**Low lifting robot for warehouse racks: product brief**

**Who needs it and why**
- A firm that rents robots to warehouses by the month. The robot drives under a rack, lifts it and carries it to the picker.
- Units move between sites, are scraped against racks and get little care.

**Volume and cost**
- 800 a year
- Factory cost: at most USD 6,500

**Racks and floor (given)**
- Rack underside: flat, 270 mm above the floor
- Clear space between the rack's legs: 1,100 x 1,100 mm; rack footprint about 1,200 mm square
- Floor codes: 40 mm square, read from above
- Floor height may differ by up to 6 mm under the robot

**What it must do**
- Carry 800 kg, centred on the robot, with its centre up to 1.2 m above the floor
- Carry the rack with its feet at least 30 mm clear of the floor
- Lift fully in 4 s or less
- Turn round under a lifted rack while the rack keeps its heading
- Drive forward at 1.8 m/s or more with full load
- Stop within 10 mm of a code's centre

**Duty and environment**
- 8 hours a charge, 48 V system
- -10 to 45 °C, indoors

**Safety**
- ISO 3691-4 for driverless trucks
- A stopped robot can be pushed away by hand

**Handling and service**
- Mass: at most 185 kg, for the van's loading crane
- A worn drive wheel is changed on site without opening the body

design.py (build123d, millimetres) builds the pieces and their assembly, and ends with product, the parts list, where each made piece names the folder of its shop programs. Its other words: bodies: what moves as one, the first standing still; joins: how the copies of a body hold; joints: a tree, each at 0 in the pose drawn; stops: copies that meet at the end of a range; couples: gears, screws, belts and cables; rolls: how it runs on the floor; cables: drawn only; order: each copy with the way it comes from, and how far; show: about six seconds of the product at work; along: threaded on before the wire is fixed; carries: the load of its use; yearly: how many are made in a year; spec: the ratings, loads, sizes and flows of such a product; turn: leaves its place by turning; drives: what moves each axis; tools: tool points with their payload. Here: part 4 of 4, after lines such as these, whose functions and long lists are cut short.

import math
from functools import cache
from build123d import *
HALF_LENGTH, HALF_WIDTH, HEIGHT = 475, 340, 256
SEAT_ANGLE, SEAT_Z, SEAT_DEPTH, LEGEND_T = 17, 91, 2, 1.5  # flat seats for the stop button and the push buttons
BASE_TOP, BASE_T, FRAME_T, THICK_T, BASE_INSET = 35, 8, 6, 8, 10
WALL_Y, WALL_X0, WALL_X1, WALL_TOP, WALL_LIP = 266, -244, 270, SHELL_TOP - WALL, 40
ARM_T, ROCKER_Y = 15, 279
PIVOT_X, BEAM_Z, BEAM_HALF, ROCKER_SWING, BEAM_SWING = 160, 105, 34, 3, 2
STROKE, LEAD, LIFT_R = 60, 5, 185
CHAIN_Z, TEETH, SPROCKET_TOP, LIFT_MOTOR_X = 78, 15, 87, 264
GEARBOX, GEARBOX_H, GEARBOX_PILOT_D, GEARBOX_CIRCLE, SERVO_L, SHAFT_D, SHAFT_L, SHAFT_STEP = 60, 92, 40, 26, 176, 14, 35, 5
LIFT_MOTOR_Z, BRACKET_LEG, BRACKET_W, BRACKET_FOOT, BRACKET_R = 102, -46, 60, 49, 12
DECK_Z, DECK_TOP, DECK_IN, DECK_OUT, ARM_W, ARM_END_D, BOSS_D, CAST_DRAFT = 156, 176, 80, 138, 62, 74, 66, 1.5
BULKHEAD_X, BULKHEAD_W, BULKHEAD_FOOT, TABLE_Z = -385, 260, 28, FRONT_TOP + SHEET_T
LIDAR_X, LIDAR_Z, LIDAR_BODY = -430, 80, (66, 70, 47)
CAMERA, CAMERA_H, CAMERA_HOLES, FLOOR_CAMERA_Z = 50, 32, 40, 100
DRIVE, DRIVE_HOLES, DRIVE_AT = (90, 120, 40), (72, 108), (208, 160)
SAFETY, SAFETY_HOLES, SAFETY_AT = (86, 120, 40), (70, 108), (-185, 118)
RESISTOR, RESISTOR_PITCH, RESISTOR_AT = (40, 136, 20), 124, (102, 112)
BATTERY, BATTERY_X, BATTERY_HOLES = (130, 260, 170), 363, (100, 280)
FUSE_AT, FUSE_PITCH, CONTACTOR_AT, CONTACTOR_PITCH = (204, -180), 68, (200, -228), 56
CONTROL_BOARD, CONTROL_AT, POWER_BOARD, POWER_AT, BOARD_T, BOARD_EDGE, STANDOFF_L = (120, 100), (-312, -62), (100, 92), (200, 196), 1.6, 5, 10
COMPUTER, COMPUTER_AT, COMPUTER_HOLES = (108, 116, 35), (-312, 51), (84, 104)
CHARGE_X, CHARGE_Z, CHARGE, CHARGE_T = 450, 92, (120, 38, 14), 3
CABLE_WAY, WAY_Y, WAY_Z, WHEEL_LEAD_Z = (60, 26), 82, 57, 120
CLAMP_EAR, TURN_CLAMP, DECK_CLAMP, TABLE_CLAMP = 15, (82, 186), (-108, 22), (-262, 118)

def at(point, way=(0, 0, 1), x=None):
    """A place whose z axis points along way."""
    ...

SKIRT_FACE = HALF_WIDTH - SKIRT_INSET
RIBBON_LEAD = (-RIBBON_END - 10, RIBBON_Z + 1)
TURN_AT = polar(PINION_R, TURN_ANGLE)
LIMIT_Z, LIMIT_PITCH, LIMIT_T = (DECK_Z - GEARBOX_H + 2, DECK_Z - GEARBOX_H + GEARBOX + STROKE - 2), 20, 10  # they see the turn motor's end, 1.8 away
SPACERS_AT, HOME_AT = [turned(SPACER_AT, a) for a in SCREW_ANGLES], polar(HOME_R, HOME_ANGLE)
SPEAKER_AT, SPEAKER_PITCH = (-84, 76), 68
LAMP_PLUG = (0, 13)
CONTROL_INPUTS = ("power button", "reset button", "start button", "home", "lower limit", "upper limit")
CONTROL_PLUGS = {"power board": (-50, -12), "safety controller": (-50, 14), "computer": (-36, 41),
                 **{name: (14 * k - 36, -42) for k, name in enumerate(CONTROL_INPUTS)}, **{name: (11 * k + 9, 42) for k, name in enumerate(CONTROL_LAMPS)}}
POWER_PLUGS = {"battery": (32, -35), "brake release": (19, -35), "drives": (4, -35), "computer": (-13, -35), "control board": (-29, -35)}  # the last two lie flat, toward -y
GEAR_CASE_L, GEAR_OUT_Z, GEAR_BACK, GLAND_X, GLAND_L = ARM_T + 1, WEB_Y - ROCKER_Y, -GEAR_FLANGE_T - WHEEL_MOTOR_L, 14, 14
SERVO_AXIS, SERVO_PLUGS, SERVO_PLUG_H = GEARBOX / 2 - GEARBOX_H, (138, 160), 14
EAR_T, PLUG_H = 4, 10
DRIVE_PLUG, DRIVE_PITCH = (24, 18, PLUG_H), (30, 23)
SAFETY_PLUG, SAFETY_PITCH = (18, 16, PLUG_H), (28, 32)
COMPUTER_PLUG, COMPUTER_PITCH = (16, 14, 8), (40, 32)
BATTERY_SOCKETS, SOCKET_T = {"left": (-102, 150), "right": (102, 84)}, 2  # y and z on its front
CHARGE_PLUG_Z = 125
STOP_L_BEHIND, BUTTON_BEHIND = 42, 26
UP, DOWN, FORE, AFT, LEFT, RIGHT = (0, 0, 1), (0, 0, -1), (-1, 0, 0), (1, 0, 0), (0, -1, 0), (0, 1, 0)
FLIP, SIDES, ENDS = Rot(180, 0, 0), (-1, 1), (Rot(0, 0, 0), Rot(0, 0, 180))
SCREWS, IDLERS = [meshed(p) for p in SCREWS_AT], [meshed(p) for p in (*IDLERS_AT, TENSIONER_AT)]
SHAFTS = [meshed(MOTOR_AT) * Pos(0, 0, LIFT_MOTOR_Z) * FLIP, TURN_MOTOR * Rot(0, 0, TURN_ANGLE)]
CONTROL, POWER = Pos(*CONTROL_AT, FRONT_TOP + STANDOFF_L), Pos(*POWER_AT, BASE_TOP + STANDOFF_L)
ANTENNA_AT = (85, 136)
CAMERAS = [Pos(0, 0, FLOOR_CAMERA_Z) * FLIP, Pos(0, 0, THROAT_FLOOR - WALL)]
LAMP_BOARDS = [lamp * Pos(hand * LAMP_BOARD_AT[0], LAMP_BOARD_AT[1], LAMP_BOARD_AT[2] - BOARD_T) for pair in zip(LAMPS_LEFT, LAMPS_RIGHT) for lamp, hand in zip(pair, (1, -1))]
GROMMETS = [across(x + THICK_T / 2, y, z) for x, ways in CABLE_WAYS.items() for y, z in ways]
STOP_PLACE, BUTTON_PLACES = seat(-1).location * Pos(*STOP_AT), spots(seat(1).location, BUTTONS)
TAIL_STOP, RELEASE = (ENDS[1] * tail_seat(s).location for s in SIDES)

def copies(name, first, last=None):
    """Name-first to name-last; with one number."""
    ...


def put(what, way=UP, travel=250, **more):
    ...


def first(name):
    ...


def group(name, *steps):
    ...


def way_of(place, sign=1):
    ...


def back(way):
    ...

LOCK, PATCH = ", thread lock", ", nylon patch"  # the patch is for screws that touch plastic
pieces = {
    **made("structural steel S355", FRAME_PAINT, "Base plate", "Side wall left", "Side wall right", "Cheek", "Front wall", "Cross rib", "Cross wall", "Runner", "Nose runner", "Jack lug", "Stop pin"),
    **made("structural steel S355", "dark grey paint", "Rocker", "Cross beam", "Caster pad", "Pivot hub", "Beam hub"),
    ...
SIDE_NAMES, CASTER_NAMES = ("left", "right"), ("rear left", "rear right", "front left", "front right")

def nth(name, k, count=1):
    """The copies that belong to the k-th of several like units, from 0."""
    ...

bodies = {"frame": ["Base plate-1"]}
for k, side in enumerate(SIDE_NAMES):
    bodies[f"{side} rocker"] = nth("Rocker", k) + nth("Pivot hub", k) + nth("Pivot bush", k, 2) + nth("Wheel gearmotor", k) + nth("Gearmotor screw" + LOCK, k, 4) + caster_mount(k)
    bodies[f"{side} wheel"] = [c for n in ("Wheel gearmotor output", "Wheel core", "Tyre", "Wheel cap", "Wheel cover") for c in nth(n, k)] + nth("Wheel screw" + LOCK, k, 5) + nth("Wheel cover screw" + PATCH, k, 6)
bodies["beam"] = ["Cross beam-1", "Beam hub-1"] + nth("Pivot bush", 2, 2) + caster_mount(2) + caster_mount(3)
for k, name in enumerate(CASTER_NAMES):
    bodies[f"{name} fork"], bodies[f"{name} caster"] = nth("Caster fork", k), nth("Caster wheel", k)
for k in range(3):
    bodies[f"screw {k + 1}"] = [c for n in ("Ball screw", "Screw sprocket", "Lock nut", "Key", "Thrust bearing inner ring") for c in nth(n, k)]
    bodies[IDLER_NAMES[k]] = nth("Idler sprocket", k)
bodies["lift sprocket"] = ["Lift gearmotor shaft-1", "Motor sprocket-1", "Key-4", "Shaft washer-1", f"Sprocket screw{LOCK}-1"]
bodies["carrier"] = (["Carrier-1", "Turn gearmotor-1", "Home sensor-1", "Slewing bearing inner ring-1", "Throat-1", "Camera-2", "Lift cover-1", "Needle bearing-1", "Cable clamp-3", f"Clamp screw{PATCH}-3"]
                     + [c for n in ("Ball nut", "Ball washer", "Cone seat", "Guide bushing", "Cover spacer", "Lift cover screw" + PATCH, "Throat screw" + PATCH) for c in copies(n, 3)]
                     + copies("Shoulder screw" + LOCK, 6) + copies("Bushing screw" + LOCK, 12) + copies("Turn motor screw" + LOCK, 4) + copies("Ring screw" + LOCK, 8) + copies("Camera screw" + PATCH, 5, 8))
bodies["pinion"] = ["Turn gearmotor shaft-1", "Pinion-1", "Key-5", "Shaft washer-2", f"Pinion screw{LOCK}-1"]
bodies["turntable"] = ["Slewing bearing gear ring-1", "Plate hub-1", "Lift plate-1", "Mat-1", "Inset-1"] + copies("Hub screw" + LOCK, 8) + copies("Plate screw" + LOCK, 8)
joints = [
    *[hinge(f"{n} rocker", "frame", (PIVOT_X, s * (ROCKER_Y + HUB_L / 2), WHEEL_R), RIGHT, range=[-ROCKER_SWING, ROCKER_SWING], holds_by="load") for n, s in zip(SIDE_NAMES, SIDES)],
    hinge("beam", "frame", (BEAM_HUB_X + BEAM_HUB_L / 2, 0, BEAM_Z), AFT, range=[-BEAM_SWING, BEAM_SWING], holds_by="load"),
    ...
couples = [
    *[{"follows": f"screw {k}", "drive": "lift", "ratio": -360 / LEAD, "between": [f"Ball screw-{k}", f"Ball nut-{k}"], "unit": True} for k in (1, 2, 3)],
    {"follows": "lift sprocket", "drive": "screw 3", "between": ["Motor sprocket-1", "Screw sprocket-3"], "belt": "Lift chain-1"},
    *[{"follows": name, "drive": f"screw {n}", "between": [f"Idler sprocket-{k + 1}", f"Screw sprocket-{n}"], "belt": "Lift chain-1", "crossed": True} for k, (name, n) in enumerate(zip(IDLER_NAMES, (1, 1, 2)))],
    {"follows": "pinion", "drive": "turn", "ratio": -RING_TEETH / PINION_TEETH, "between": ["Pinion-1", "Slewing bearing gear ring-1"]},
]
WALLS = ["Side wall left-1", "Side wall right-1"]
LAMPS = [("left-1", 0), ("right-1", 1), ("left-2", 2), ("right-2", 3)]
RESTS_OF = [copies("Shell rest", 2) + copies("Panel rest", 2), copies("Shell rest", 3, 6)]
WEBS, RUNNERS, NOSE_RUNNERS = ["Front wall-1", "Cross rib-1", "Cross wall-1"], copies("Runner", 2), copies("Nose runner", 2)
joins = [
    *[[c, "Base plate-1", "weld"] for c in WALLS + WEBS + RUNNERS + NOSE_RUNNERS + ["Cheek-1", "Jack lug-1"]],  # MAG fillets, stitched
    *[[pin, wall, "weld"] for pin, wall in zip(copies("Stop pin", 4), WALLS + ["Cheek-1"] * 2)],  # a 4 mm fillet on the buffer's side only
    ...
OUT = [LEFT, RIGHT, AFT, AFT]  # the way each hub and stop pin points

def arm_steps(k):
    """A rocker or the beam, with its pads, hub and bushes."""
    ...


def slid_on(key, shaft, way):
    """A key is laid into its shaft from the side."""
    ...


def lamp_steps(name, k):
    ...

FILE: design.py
order = [
    first("Base plate-1"), put(["Cheek-1", "Front wall-1", "Cross wall-1", "Jack lug-1"]), put(RUNNERS + NOSE_RUNNERS), put("Cross rib-1"), put(WALLS), *[put(nth("Stop pin", k), OUT[k], 60) for k in range(4)],
    *[put(nth("Stop buffer", k), OUT[k], 60) for k in range(4)], put(copies("Grommet", len(GROMMETS)), AFT, 30),
    *[step for k in (0, 1) for step in (put(nth("Pivot pin", k), OUT[k], 100), put(nth("Pivot nut" + LOCK, k), back(OUT[k]), 60))],
    group("jack", first("Jack screw-1"), put("Jack nut-1", RIGHT, 40)), put("@jack", LEFT, 40),
    put(["Main fuse-1", "Contactor-1"] + copies("Board spacer", 4) + copies("Cable clip", 3, 4)), put("Power board-1", UP, 60), put(copies("Board screw" + PATCH, 5, 8) + copies("Contactor screw" + PATCH, 4), UP, 100),
    put(["Servo drive-1", "Cable clamp-1"] + copies("Limit switch", 2), RIGHT, 60), put(nth("Drive screw" + LOCK, 0, 4) + copies("Limit switch screw" + PATCH, 4) + [f"Clamp screw{PATCH}-1"], RIGHT, 80),
    put(["Servo drive-2", "Safety controller-1", "Brake resistor-1"] + copies("Cable clip", 2), LEFT, 60), put(nth("Drive screw" + LOCK, 1, 4) + copies("Wall screw" + PATCH, 6), LEFT, 80),
    *[group(f"{n} rocker", arm_steps(k), put(nth("Wheel gearmotor", k) + nth("Wheel gearmotor output", k), back(OUT[k]), 200), put(nth("Gearmotor screw" + LOCK, k, 4), OUT[k], 80)) for k, n in enumerate(SIDE_NAMES)],
    group("beam", arm_steps(2)), put("@beam"), put("Beam pin-1", FORE, 130),
    *[put(f"@{n} rocker", way, 250) for n, way in zip(SIDE_NAMES, OUT)],
    *[step for k, way in enumerate((LEFT, RIGHT, FORE, AFT)) for step in (put(nth("End washer", k), way, 60), put(nth("End screw" + LOCK, k), way, 60))],
    # The frame stands on trestles, so that casters and lock nuts are reached from below
    *[step for k in range(4) for step in (put(nth("Caster plate", k) + nth("Caster fork", k) + nth("Caster wheel", k), DOWN, 120), put(nth("Caster screw" + LOCK, k, 4), DOWN, 100))],
    put(copies("Bearing housing", 3)), *[put(nth("Thrust bearing outer ring", k) + nth("Thrust bearing inner ring", k)) for k in range(3)], put(copies("Bearing cap", 3)), put(copies("Housing screw" + LOCK, 12)), put(copies("Screw sprocket", 3)),
    *[step for k in range(3) for step in (group(f"screw {k + 1}", {"put": nth("Ball screw", k) + nth("Ball nut", k)}, put(nth("Key", k), Plane(SCREWS[k]).x_dir, 60)), put(f"@screw {k + 1}"))], put(copies("Lock nut", 3), DOWN, 60),
    *[group(f"post {k}", first(f"Post foot-{k}"), put(f"Guide post-{k}", UP, 80)) for k in (1, 2, 3)], *[put(f"@post {k}") for k in (1, 2, 3)], put(copies("Foot screw" + LOCK, 12)), put(copies("Lift buffer", 3)),
    put("Tensioner slide-1"), put(copies("Slide washer", 2)), put(copies("Slide screw" + LOCK, 2)),
    put(copies("Idler post", 2) + ["Tensioner post-1"]), *[put(nth("Idler axle", k) + nth("Idler sprocket", k)) for k in range(3)], put(copies("Idler screw" + LOCK, 2) + [f"Tensioner screw{LOCK}-1"]),
    group("floor camera", first("Camera bracket-1"), put("Camera-1", UP, 60), put(copies("Camera screw" + PATCH, 4), DOWN, 100)),
    put("@floor camera"), put(copies("Camera bracket screw" + LOCK, 4)),
    group("lift motor", first("Motor bracket-1"), put(["Lift gearmotor-1", "Lift gearmotor shaft-1"], UP, 80), put(copies("Lift motor screw" + LOCK, 4), DOWN, 100),
          slid_on("Key-4", SHAFTS[0], DOWN), put("Motor sprocket-1", DOWN, 80), put("Shaft washer-1", DOWN, 60), put(f"Sprocket screw{LOCK}-1", DOWN, 60)),
    put("@lift motor"), put(copies("Bracket screw" + LOCK, 2)),
    # The chain is closed with the three nuts at one height; the jack screw then takes up its slack
    {"put": ["Lift chain-1"], "in_place": "threaded"}, put(copies("Ball washer", 3), UP, 100), put(copies("Cone seat", 3), UP, 100),
    group("carrier", first("Carrier-1"), put(["Needle bearing-1", "Cable clamp-3"], DOWN, 100), put(copies("Guide bushing", 3), DOWN, 100), put(copies("Bushing screw" + LOCK, 12) + [f"Clamp screw{PATCH}-3"], DOWN, 60),
          put(["Turn gearmotor-1", "Turn gearmotor shaft-1"], DOWN, 150), put(copies("Turn motor screw" + LOCK, 4), UP, 60), put("Home sensor-1", DOWN, 160), slid_on("Key-5", SHAFTS[1], UP)),
    put("@carrier"), put(copies("Shoulder screw" + LOCK, 6), UP, 80), put(copies("Lift buffer", 4, 6), UP, 60), put(copies("End washer", 5, 7), UP, 60), put(copies("End screw" + LOCK, 5, 7), UP, 60),
    group("bulkhead", first("Bulkhead-1"), put(copies("Clinch nut M4", 4), AFT, 50), put(copies("Clinch nut M4", 5, 9) + copies("Clinch nut M5", 2) + copies("Standoff", 4), DOWN, 50),
          put(["Control board-1", "Computer-1", "Cable clamp-2"] + copies("Shell pillar", 2), UP, 80), put(copies("Board screw" + PATCH, 4) + copies("Computer screw" + LOCK, 4) + [f"Clamp screw{PATCH}-2"], UP, 80)),
    put("@bulkhead"), put(copies("Bulkhead screw" + LOCK, 3) + copies("Table screw" + LOCK, 2)),
    group("lidar", first("Lidar bracket-1"), put("Lidar-1", UP, 80), put(copies("Lidar screw" + PATCH, 4), DOWN, 60)),
    put("@lidar", FORE, 100), put(["Speaker-1", "Antenna-1"], FORE, 100), put(copies("Lidar bracket screw" + LOCK, 2) + copies("Speaker screw" + PATCH, 2), FORE, 100),
    put(["Slewing bearing inner ring-1", "Slewing bearing gear ring-1"], UP, 80), put(copies("Ring screw" + LOCK, 8), UP, 80),
    put("Pinion-1", UP, 80), put("Shaft washer-2", UP, 60), put(f"Pinion screw{LOCK}-1", UP, 60),
    group("throat", first("Throat-1"), put("Camera-2", DOWN, 60), put(copies("Camera screw" + PATCH, 5, 8), UP, 60)),
    put("@throat", UP, 100), put(copies("Throat screw" + PATCH, 3), UP, 80), put("Plate hub-1", UP, 60), put(copies("Hub screw" + LOCK, 8), UP, 60),
    put(copies("Cover spacer", 3), UP, 80), put("Lift cover-1", UP, 100), put(copies("Lift cover screw" + PATCH, 3), UP, 40),
    group("charging plate", first("Charge bracket-1"), put("Charging plate-1", AFT, 50), put(copies("Charging plate screw" + PATCH, 4), FORE, 50)),
    put("@charging plate"), put(copies("Charge bracket screw" + LOCK, 2)), put("Battery-1"), put(copies("Battery screw" + LOCK, 4)),
    *[step for k, way in enumerate((FORE, AFT)) for step in (
        group(f"bumper {k + 1}", first(f"Bumper-{k + 1}"), *[put(strip, back(side), 30) for strip, side in zip(nth("Bumper strip", k, 2), OUT[:2][::1 - 2 * k])]),
        group(f"skirt {k + 1}", first(f"Skirt-{k + 1}"), put(nth("Skirt lug", k, 6) + RESTS_OF[k], UP, 60), put(nth("Bumper switch", k), way, 300), put(f"@bumper {k + 1}", way, 400),
              [put(nth("Bumper screw" + LOCK, 2 * k + n, 2), back(side), 40) for n, side in enumerate(OUT[:2][::1 - 2 * k])]),
        put(f"@skirt {k + 1}", way, 400), put(nth("Skirt screw" + LOCK, k, 6)))],
    put(copies("Arch trim", 2)),
    *[step for k, n in enumerate(SIDE_NAMES) for step in (
        put(nth("Trim screw", k, 2), OUT[k], 40), group(f"{n} wheel", first(f"Wheel core-{k + 1}"), put(nth("Tyre", k), OUT[k], 60)),
        put(f"@{n} wheel", OUT[k], 80), put(nth("Wheel screw" + LOCK, k, 5), OUT[k], 60), put(nth("Wheel cap", k), OUT[k], 40), put(nth("Wheel cover", k), OUT[k], 40), put(nth("Wheel cover screw" + PATCH, k, 6), OUT[k], 40))],

    group("front shell", first("Front shell-1"), put("Slot liner-1", AFT, 500), put("Front panel-1", AFT, 500), lamp_steps(*LAMPS[0]), lamp_steps(*LAMPS[1]),
          put("Stop plate-1", way_of(STOP_PLACE), 60), put("Emergency stop button-1", way_of(STOP_PLACE), 80), put("Stop button nut-1", way_of(STOP_PLACE, -1), 80),
          put("Button bezel-1", way_of(BUTTON_PLACES[0]), 60), put(copies("Push button", 3), way_of(BUTTON_PLACES[0]), 60), put(copies("Push button nut", 3), way_of(BUTTON_PLACES[0], -1), 60)),
    group("rear shell", first("Rear shell-1"), lamp_steps(*LAMPS[2]), lamp_steps(*LAMPS[3]),
          put("Stop disc-1", way_of(TAIL_STOP), 60), put("Emergency stop button-2", way_of(TAIL_STOP), 80), put("Stop button nut-2", way_of(TAIL_STOP, -1), 80),
          put("Brake release button-1", way_of(RELEASE), 60), put("Push button nut-4", way_of(RELEASE, -1), 60)),
    {"put": ["@front shell"], "path": [[-6, 0, 0], [0, 0, 250]]}, {"put": ["@rear shell"], "path": [[6, 0, 0], [0, 0, 250]]}, put(copies("Shell washer", 10), UP, 40), put(copies("Shell screw" + PATCH, 10), UP, 40),
    put("Lift plate-1", UP, 40), put(["Mat-1", "Inset-1"], UP, 30), put(copies("Plate screw" + LOCK, 8), UP, 50),
]


def cable(d, finish, *corners):
    """A run through corners (x, y, z), each rounded. A corner that moves has its body's name as a fourth item."""
    points, on = [Vector(*tuple(c)[:3]) for c in corners], [c[3] if len(tuple(c)) > 3 else "frame" for c in corners]
    ways = [(b - a).normalized() for a, b in zip(points, points[1:])]
    need = [0] + [math.tan(math.radians(a.get_angle(b) / 2)) for a, b in zip(ways, ways[1:])] + [0]
    fits = [((b - a).length - 1) / max(m + n, 0.01) for a, b, m, n in zip(points, points[1:], need, need[1:])]
    through = [(on[0], points[0], ways[0])]
    for k in range(1, len(points) - 1):
        setback = need[k] * min(5 * d, fits[k - 1], fits[k])
        through += [(on[k], points[k] - ways[k - 1] * setback, ways[k - 1]), (on[k], points[k] + ways[k] * setback, ways[k])]
    through.append((on[-1], points[-1], ways[-1]))
    return {"d": d, "finish": finish, "through": [[body, [round(v, 2) for v in p], [round(v, 4) for v in way]] for body, p, way in through]}


def lead(place, out, on="frame"):
    """From a socket, whose z points out of it, to the first corner."""
    return [(*place.position, on), (*(place * Pos(0, 0, out)).position, on)]


def drive_plug(side, column, row, out, way=None, shift=(0, 0, 0)):
    """Columns count from the front and rows from below. The lead leaves inward, or along the wall."""
    middle = Vector(DRIVE_AT[0] + (column - 1.5) * DRIVE_PITCH[1], side * (WALL_Y - DRIVE[2] - PLUG_H / 2), DRIVE_AT[1] + (row - 1) * DRIVE_PITCH[0]) + shift
    return lead(at(middle + Vector(way) * DRIVE_PLUG[1] / 2 + (0, -side, 0), way) if way else at(middle + (0, -side * PLUG_H / 2, 0), (0, -side, 0)), out)


def safety(i, j, out):
    return lead(at((SAFETY_AT[0] + i * SAFETY_PITCH[0], WALL_Y - SAFETY[2] - PLUG_H, SAFETY_AT[1] + j * SAFETY_PITCH[1]), LEFT), out)


def control(name, out):
    return lead(CONTROL * Pos(*CONTROL_PLUGS[name], BOARD_T), out)


def power(name, out, flat=0):
    """flat is the height of a lead that leaves along the board."""
    return lead(POWER * at((*POWER_PLUGS[name], BOARD_T + flat), LEFT if flat else UP), out)


def pc(i, j, way, out):
    """The plugs are angled."""
    middle = Vector(COMPUTER_AT[0] + i * COMPUTER_PITCH[1], COMPUTER_AT[1] + j * COMPUTER_PITCH[0], TABLE_Z + COMPUTER[2] + COMPUTER_PLUG[2] / 2)
    return lead(at(middle + Vector(way) * COMPUTER_PLUG[abs(way[0])] / 2, way), out)


def pack(socket, y, z, out):
    centre = BATTERY_SOCKETS[socket]
    return lead(at((BATTERY_X - BATTERY[0] / 2 - SOCKET_T, centre[0] + y, centre[1] + z), FORE), out)


def gland(side, x, out):
    return lead(at((x, side * (ROCKER_Y + GEAR_BACK - GLAND_L), WHEEL_LEAD_Z), (0, -side, 0)), out, SIDE_NAMES[side > 0] + " rocker")


def lamp(k, out):
    return lead(LAMP_BOARDS[k] * Pos(*LAMP_PLUG) * FLIP, out)


def behind(place, depth, out, x=0, y=0):
    """The back of a button."""
    return lead(place * Pos(x, y, -depth) * FLIP, out)


RED, BLACK, MOTOR, SIGNAL, GREY, BUS, SAFE = (f"{colour} rubber" for colour in ("red", "black", "orange", "green", "grey", "purple", "yellow"))
STUD_Z, STOP_BACK, BUTTON_BACK = BASE_TOP + 47, STOP_L_BEHIND - LEGEND_T, BUTTON_BEHIND - LEGEND_T
LIFT_PLUGS = [at((LIFT_MOTOR_X + 13 * way[0], y, LIFT_MOTOR_Z - SERVO_AXIS - (GEARBOX + SERVO_PLUG_H) / 2), way) for y, way in zip(SERVO_PLUGS, (FORE, AFT))]
TURN_PLUGS = [at((TURN_AT[0] + 13, TURN_AT[1] - y, DECK_Z + SERVO_AXIS + (GEARBOX + SERVO_PLUG_H) / 2), AFT) for y in SERVO_PLUGS]
CAMERA_PLUGS = [c * at((-CAMERA / 2 - 8, 0, -20), FORE) for c in CAMERAS]
LIMIT_PLUGS = [at((TURN_AT[0] - LIMIT_PITCH / 2 - 5, LIMIT_T / 2 - WALL_Y, z), FORE) for z in LIMIT_Z]
LIDAR_PLUGS = [at((LIDAR_X + x, LIDAR_BODY[1] / 2, LIDAR_Z + 12), RIGHT) for x in (0, 14)]
BUMPER_PLUGS = [at((k * RIBBON_LEAD[0], SKIRT_FACE, RIBBON_LEAD[1]), LEFT) for k in (1, -1)]

# Rails
#   48 V logic:   battery to the power board, 4 A time-lag fuse, 1.3 A; it also feeds the drives' precharge and the brake release, 0.5 A each
#   24 V, 1.2 A:  power board; the drives' logic and the control board, and through that lamps, sensors, safety controller, scanner and contactor coil
#   12 V, 1.8 A:  power board; computer, and through it the two cameras
#   Charge:       contact plate to the battery's own charge port, 55 V 25 A in two cores of 4 mm2; the port is dead off the dock
# On and off: one pole of the power button works the battery's own switch, through both boards; the other tells the control board
# Motors: each has an orange lead (three phases, earth, brake pair, screen) and a green one (encoder), both for drag chains
#   Left drive: left wheel and turn.  Right drive: right wheel and lift.  Wheels 26 A rated and 55 A peak in 4 mm2; lift and turn 11 A and 22 A in 1.5 mm2
# Stop, in yellow: the safety controller tests both channels of each stop button, the four wires of each bumper, the scanner's two outputs and the control board's pulse.
#   Any of them drops the two channels of safe torque off and the contactor, whose mirror contact it reads back; the brakes then close, until the reset button is pressed
#   The scanner looks ahead only, so the robot reverses at 0.3 m/s at most, and only while the lower limit switch sees the plate down
# Brake release: its make contact frees the two wheels' brakes, whatever the contactor and the converters do; its break contact lies in the rear stop button's loop
# Inputs of the control board: three buttons, home sensor, two lift limits.  Outputs: four lamps, precharge relay, pulse
# CAN: computer, control board, right drive, left drive, battery (charge, current, temperatures).  Computer: cameras, scanner's data, speaker, antenna.  There is no fan
cables = [
    # 48 V to the drives
    cable(8, RED, *pack("left", -12, -16, 30), (250, -135, 100), (FUSE_AT[0] + 18, -145, STUD_Z), (FUSE_AT[0] + 18, FUSE_AT[1] + 7, STUD_Z)),
    cable(8, RED, (CONTACTOR_AT[0] - 13, FUSE_AT[1] - 7, STUD_Z), (CONTACTOR_AT[0] - 13, CONTACTOR_AT[1] + 7, STUD_Z)),
    cable(6.5, RED, (CONTACTOR_AT[0] + 17, CONTACTOR_AT[1] + 3.5, STUD_Z), (231, CONTACTOR_AT[1] + 3.5, STUD_Z), (245, -196, 83), *drive_plug(-1, 3, 0, 26, shift=(0, 0, -5))[::-1]),
    cable(6.5, RED, (CONTACTOR_AT[0] + 17, CONTACTOR_AT[1] - 3.5, STUD_Z), (232, CONTACTOR_AT[1] - 3.5, STUD_Z), (252, -192, 113), (262, -90, 174), (266, -33, 199), (275, 170, 199), *drive_plug(1, 3, 2, 21, AFT, (0, 0, 5))[::-1]),
    cable(6.5, BLACK, *pack("left", -12, -2, 45), *drive_plug(-1, 3, 0, 50, shift=(0, 0, 5))[::-1]),
    cable(6.5, BLACK, *pack("left", 6, 10, 18), (273, -75, 175), (274, -23, 203), (287, 179, 199), *drive_plug(1, 3, 2, 19, AFT, (0, 0, -5))[::-1]),
    cable(6, RED, (RESISTOR_AT[0], WALL_Y - RESISTOR[2], RESISTOR_AT[1] + 48), (RESISTOR_AT[0], 220, RESISTOR_AT[1] + 48), drive_plug(1, 0, 1, 0, FORE)[0]),
    # Charge
    *[cable(4.5, colour, (x, 20, BASE_TOP + CHARGE_PLUG_Z), (x, 68, BASE_TOP + CHARGE_PLUG_Z), (x, 68, CHARGE_Z), (x, 27, CHARGE_Z)) for colour, x in ((RED, 435.5), (BLACK, 440.5))],
    # Wheels: the grommets hold the leads 35 above the chain, and the bend before them follows the rocker
    *[cable(14, MOTOR, *gland(s, -GLAND_X, 45), (195, s * 68, WHEEL_LEAD_Z), *drive_plug(s, 1, 0, 50)[::-1]) for s in SIDES],
    *[cable(6.5, SIGNAL, *gland(s, GLAND_X, 25), (173, s * 88, WHEEL_LEAD_Z), *drive_plug(s, 0, 0, 50)[::-1]) for s in SIDES],
    # Lift motor
    cable(10.5, MOTOR, *lead(LIFT_PLUGS[0], 35), *drive_plug(1, 2, 0, 20)[::-1]),
    cable(6.5, SIGNAL, *lead(LIFT_PLUGS[1], 22), (299, 190, 140), *drive_plug(1, 3, 0, 40, AFT)[::-1]),
    # Turn motor: 220 of its leads hang free up to the clamp, which is level with the raised motor, so that lifting only slackens them
    cable(10.5, MOTOR, *lead(TURN_PLUGS[0], 30, "carrier"), (30, -245, TURN_CLAMP[1]), (108, -245, TURN_CLAMP[1]), *drive_plug(-1, 0, 2, 25, FORE)[::-1]),
    cable(6.5, SIGNAL, *lead(TURN_PLUGS[1], 30, "carrier"), (30, -256, TURN_CLAMP[1]), (105, -256, TURN_CLAMP[1]), *drive_plug(-1, 0, 1, 22, FORE)[::-1]),
    # Power board
    cable(6, RED, *pack("right", 10, 14, 25), *power("battery", 50)[::-1]),
    cable(7, BUS, *power("drives", 10), (218, 169, 98), (230, 176, 132), *drive_plug(1, 2, 1, 11)[::-1]),
    cable(8, GREY, *power("control board", 82, 5), (76, 68, 48), (-74, 68, 48), (-122, 68, 51), (-154, 75, 58), (-205, 150, 93), (-253, 141, 190), (-257, 90, 202), (-267, -112, 208), *control("power board", 41)[::-1]),
    cable(5, RED, *power("computer", 91, 4), (-3, 59, 55), (-37, 59, 55), (-74, 59, 55), (-143, 80, 65), (-207, 125, 135), (-232, 130, 174), *pc(1, 1, AFT, 9)[::-1]),
    cable(4.5, RED, *power("brake release", 7), (248, 182, 144), (267, 183, 204), (273, 119, 208), (293, -133, 210), (344, -146, 173), *behind(RELEASE, BUTTON_BEHIND, 7, 0, -2.5)[::-1]),
    # CAN, logic supply, precharge and brake release from drive to drive; CAN on to the battery and to the computer
    cable(7, BUS, *drive_plug(1, 2, 2, 25), (240, 150, 206), (252, 0, 200), (240, -150, 200), *drive_plug(-1, 2, 2, 25)[::-1]),
    cable(4.5, BUS, *drive_plug(-1, 3, 1, 60), *pack("left", -12, 16, 40)[::-1]),
    cable(4, BUS, *control("computer", 30), *pc(0, -1, LEFT, 15)[::-1]),
    # Stop circuit
    cable(5, SAFE, *safety(-1, -1, 26), (-218, 122, 73), (-230, 97, 63), (-295, 107, 43), (-367, 115, 38), (-375, -123, 85), *behind(STOP_PLACE, STOP_BACK, 8)[::-1]),
    cable(5, SAFE, *safety(0, 1, 24), (-157, 206, 179), (-107, 252, 198), (56, 252, 198), (173, 227, 210), (283, 194, 203), (335, 174, 169), *behind(TAIL_STOP, STOP_BACK, 9, 0, -3)[::-1]),
    cable(3.5, SAFE, *behind(TAIL_STOP, STOP_BACK, 13, 0, 5), (390, 145, 190), (438, 130, 190), (438, -130, 190), (395, -145, 185), *behind(RELEASE, BUTTON_BEHIND, 14, 0, 2.5)[::-1]),
    cable(4, SAFE, *lead(BUMPER_PLUGS[0], 26), (-250, 290, 40), (-250, 150, 42), (-262, 104, 57), (-215, 102, 57), (-190, 150, 80), *safety(0, -1, 30)[::-1]),
    cable(4, SAFE, *lead(BUMPER_PLUGS[1], 26), (140, 285, 39), (62, 285, 39), (62, 240, 39), (-105, 235, 39), (-112, 200, 118), *safety(1, 0, 22)[::-1]),
    cable(5, SAFE, *lead(LIDAR_PLUGS[1], 30), (-408, 112, 81), (-385, 139, 64), (-317, 115, 57), (-277, 101, 55), (-216, 89, 68), (-205, 146, 111), *safety(-1, 0, 7)[::-1]),
    cable(5, SAFE, *safety(1, 1, 20), (-135, 205, 185), (-112, 244, 190), (95, 244, 190), *drive_plug(1, 0, 2, 30, FORE)[::-1]),
    cable(5, SAFE, *drive_plug(1, 1, 2, 25), (228, 140, 208), (242, 0, 200), (228, -140, 200), *drive_plug(-1, 1, 2, 25)[::-1]),
    cable(5, SAFE, *safety(1, -1, 34), (-141, 105, 62), (-101, 75, 59), (-57, 68, 58), (93, 68, 58), (138, 63, 58), (148, 54, 56), (148, 25, 56), (145, -152, 55), (166, CONTACTOR_AT[1], 60), (CONTACTOR_AT[0] - 21, CONTACTOR_AT[1], 60)),
    cable(5, SAFE, *safety(-1, 1, 6), (-235, 133, 185), (-252, 73, 211), (-291, -12, 211), *control("safety controller", 12)[::-1]),
    # Lamps
    cable(3.5, GREY, *control("front left lamp", 12), (-321, -138, 178), *lamp(0, 6)[::-1]),
    cable(3.5, GREY, *control("front right lamp", 40), (-325, 30, 207), (-335, 170, 207), *lamp(1, 30)[::-1]),
    cable(3.5, GREY, *control("rear left lamp", 40), (-290, 30, 207), (-285, 170, 207), (-225, 250, 200), (-115, 260, 192), (85, 260, 192), (135, 257, 210), (280, 255, 210), (318, 200, 210), (318, -200, 210), *lamp(3, 25)[::-1]),
    cable(3.5, GREY, *control("rear right lamp", 40), (-280, 30, 207), (-277, 165, 207), (-220, 245, 200), (-115, 260, 198), (85, 260, 198), (135, 262, 210), (285, 261, 210), *lamp(2, 25)[::-1]),
    # Buttons and sensors
    *[cable(4, BLACK, *behind(place, BUTTON_BACK, 20 + 2 * k), (-408 + 5 * k, 146 - 6 * k, 170), (-397 + 5 * k, 57, 178), (-384 + 5 * k, -86 + 6 * k, 189), *control(name, 11 + 5 * k)[::-1]) for k, (place, name) in enumerate(zip(BUTTON_PLACES, CONTROL_INPUTS))],
    cable(3.5, BLACK, *lead(LIMIT_PLUGS[0], 35), (-222, -235, 150), (-262, -170, 190), *control("lower limit", 30)[::-1]),
    cable(3.5, BLACK, *lead(LIMIT_PLUGS[1], 30), (-250, -175, 192), *control("upper limit", 28)[::-1]),
    # From the carrier's clamp a bow of 180 hangs to the table's, whose height is midway in the stroke: it is as slack raised as lowered
    cable(3.5, BLACK, *lead(Pos(*HOME_AT, DECK_Z - 14) * FLIP, 13, "carrier"), (-96, 45, 129, "carrier"), (-92, 27, 134, "carrier"), (-114, 27, 134, "carrier"), (-143, 47, 119, "carrier"), (-202, 116, 150), (-278, 123, 170), (-287, 123, 170), (-354, 110, 168), (-362, 105, 168), (-362, -12, 193), (-330, -65, 187), *control("home", 15)[::-1]),
    cable(5, BLACK, *lead(CAMERA_PLUGS[1], 6, "carrier"), (-66, 6, 158, "carrier"), (-100, 18, 136, "carrier"), (-112, 18, 136, "carrier"), (-155, 45, 121, "carrier"), (-210, 88, 152), (-246, 114, 172), (-256, 114, 172), (-304, 119, 189), *pc(0, 1, RIGHT, 8)[::-1]),
    # Computer
    cable(5, BLACK, *lead(CAMERA_PLUGS[0], 25), (-110, 100, 114), (-180, 105, 114), (-226, 95, 120), (-226, 90, 175), *pc(1, 0, AFT, 25)[::-1]),
    cable(5, "blue rubber", *lead(LIDAR_PLUGS[0], 20), (-404, 58, 112), (-404, 52, 150), *pc(-1, 0, FORE, 55)[::-1]),
    cable(3, BLACK, (BULKHEAD_X - 10, SPEAKER_AT[0], SPEAKER_AT[1] + 22), (BULKHEAD_X - 10, SPEAKER_AT[0], 104), (-395, -19, 188), *pc(-1, -1, FORE, 6)[::-1]),
    cable(3, BLACK, (BULKHEAD_X - 3, ANTENNA_AT[0] + 6, ANTENNA_AT[1] + 10), (BULKHEAD_X - 3, ANTENNA_AT[0] + 6, 186), pc(-1, 1, FORE, 0)[0]),
]

PAYLOAD = 800
product = {
    "name": "Warehouse lifting mobile robot",
    "yearly": 800,
    "pieces": pieces,
    "bodies": bodies,
    "joins": joins,
    "joints": joints,
    "stops": [
        *[{"joint": f"{n} rocker", "at": s * ROCKER_SWING, "between": [f"Rocker-{k + 1}", f"Stop buffer-{k + 1}"]} for k, n in enumerate(SIDE_NAMES) for s in SIDES],
        *[{"joint": "beam", "at": -s * BEAM_SWING, "between": ["Cross beam-1", f"Stop buffer-{k + 3}"]} for k, s in enumerate(SIDES)],
        {"joint": "lift", "at": 0, "between": ["Guide bushing-1", "Lift buffer-1"]},
        {"joint": "lift", "at": STROKE, "between": ["Guide bushing-1", "Lift buffer-4"]},
    ],
    "couples": couples,
    # Wheel: 3 N m x 15.  Lift: 1.27 N m x 12 on screws of 5 mm lead.  Turn: 1.27 N m x 40 x 128/20.  Each less its losses
    "drives": [
        *[{"joint": f"{n} wheel", "by": [f"Wheel gearmotor-{k + 1}", f"Wheel gearmotor output-{k + 1}"], "rated": 42, "peak": 90, "speed": 1200, "brake": True} for k, n in enumerate(SIDE_NAMES)],
        {"joint": "lift", "by": ["Lift gearmotor-1", "Lift gearmotor shaft-1"], "rated": 12000, "peak": 15000, "speed": 20, "brake": True},
        {"joint": "turn", "by": ["Turn gearmotor-1", "Turn gearmotor shaft-1"], "rated": 220, "peak": 400, "speed": 70, "brake": True},
    ],
    "tools": [{"on": "Lift plate-1", "at": [0, 0, HEIGHT], "payload_kg": PAYLOAD}],
    "rolls": {"along": list(FORE), "wheels": [[f"{n} wheel", f"Tyre-{k + 1}"] for k, n in enumerate(SIDE_NAMES)] + [[f"{n} caster", f"Caster wheel-{k + 1}"] for k, n in enumerate(CASTER_NAMES)]},
    "cables": cables,
    "order": order,
    "show": [
        {"light": True, "seconds": 0.3},
        {"move": {"roll": 500}, "seconds": 1.2},
        {"move": {"lift": STROKE}, "seconds": 1.5},
        {"move": {"turn": 180}, "seconds": 2},
        {"move": {"roll": 1000}, "seconds": 1.2},
        {"move": {"lift": 0}, "seconds": 1.2},
    ],
    "carries": [{"on": ["Mat-1"], "newtons": round(PAYLOAD * 9.81)}],
    "spec": {"size": [2 * HALF_LENGTH, 2 * HALF_WIDTH, HEIGHT], "grams": 171000, "volts": 48, "watts": 140, "run_hours": 8, "celsius": [-10, 45], "hot": {"Battery-1": 45}},  # its heater only keeps the cells above freezing
}
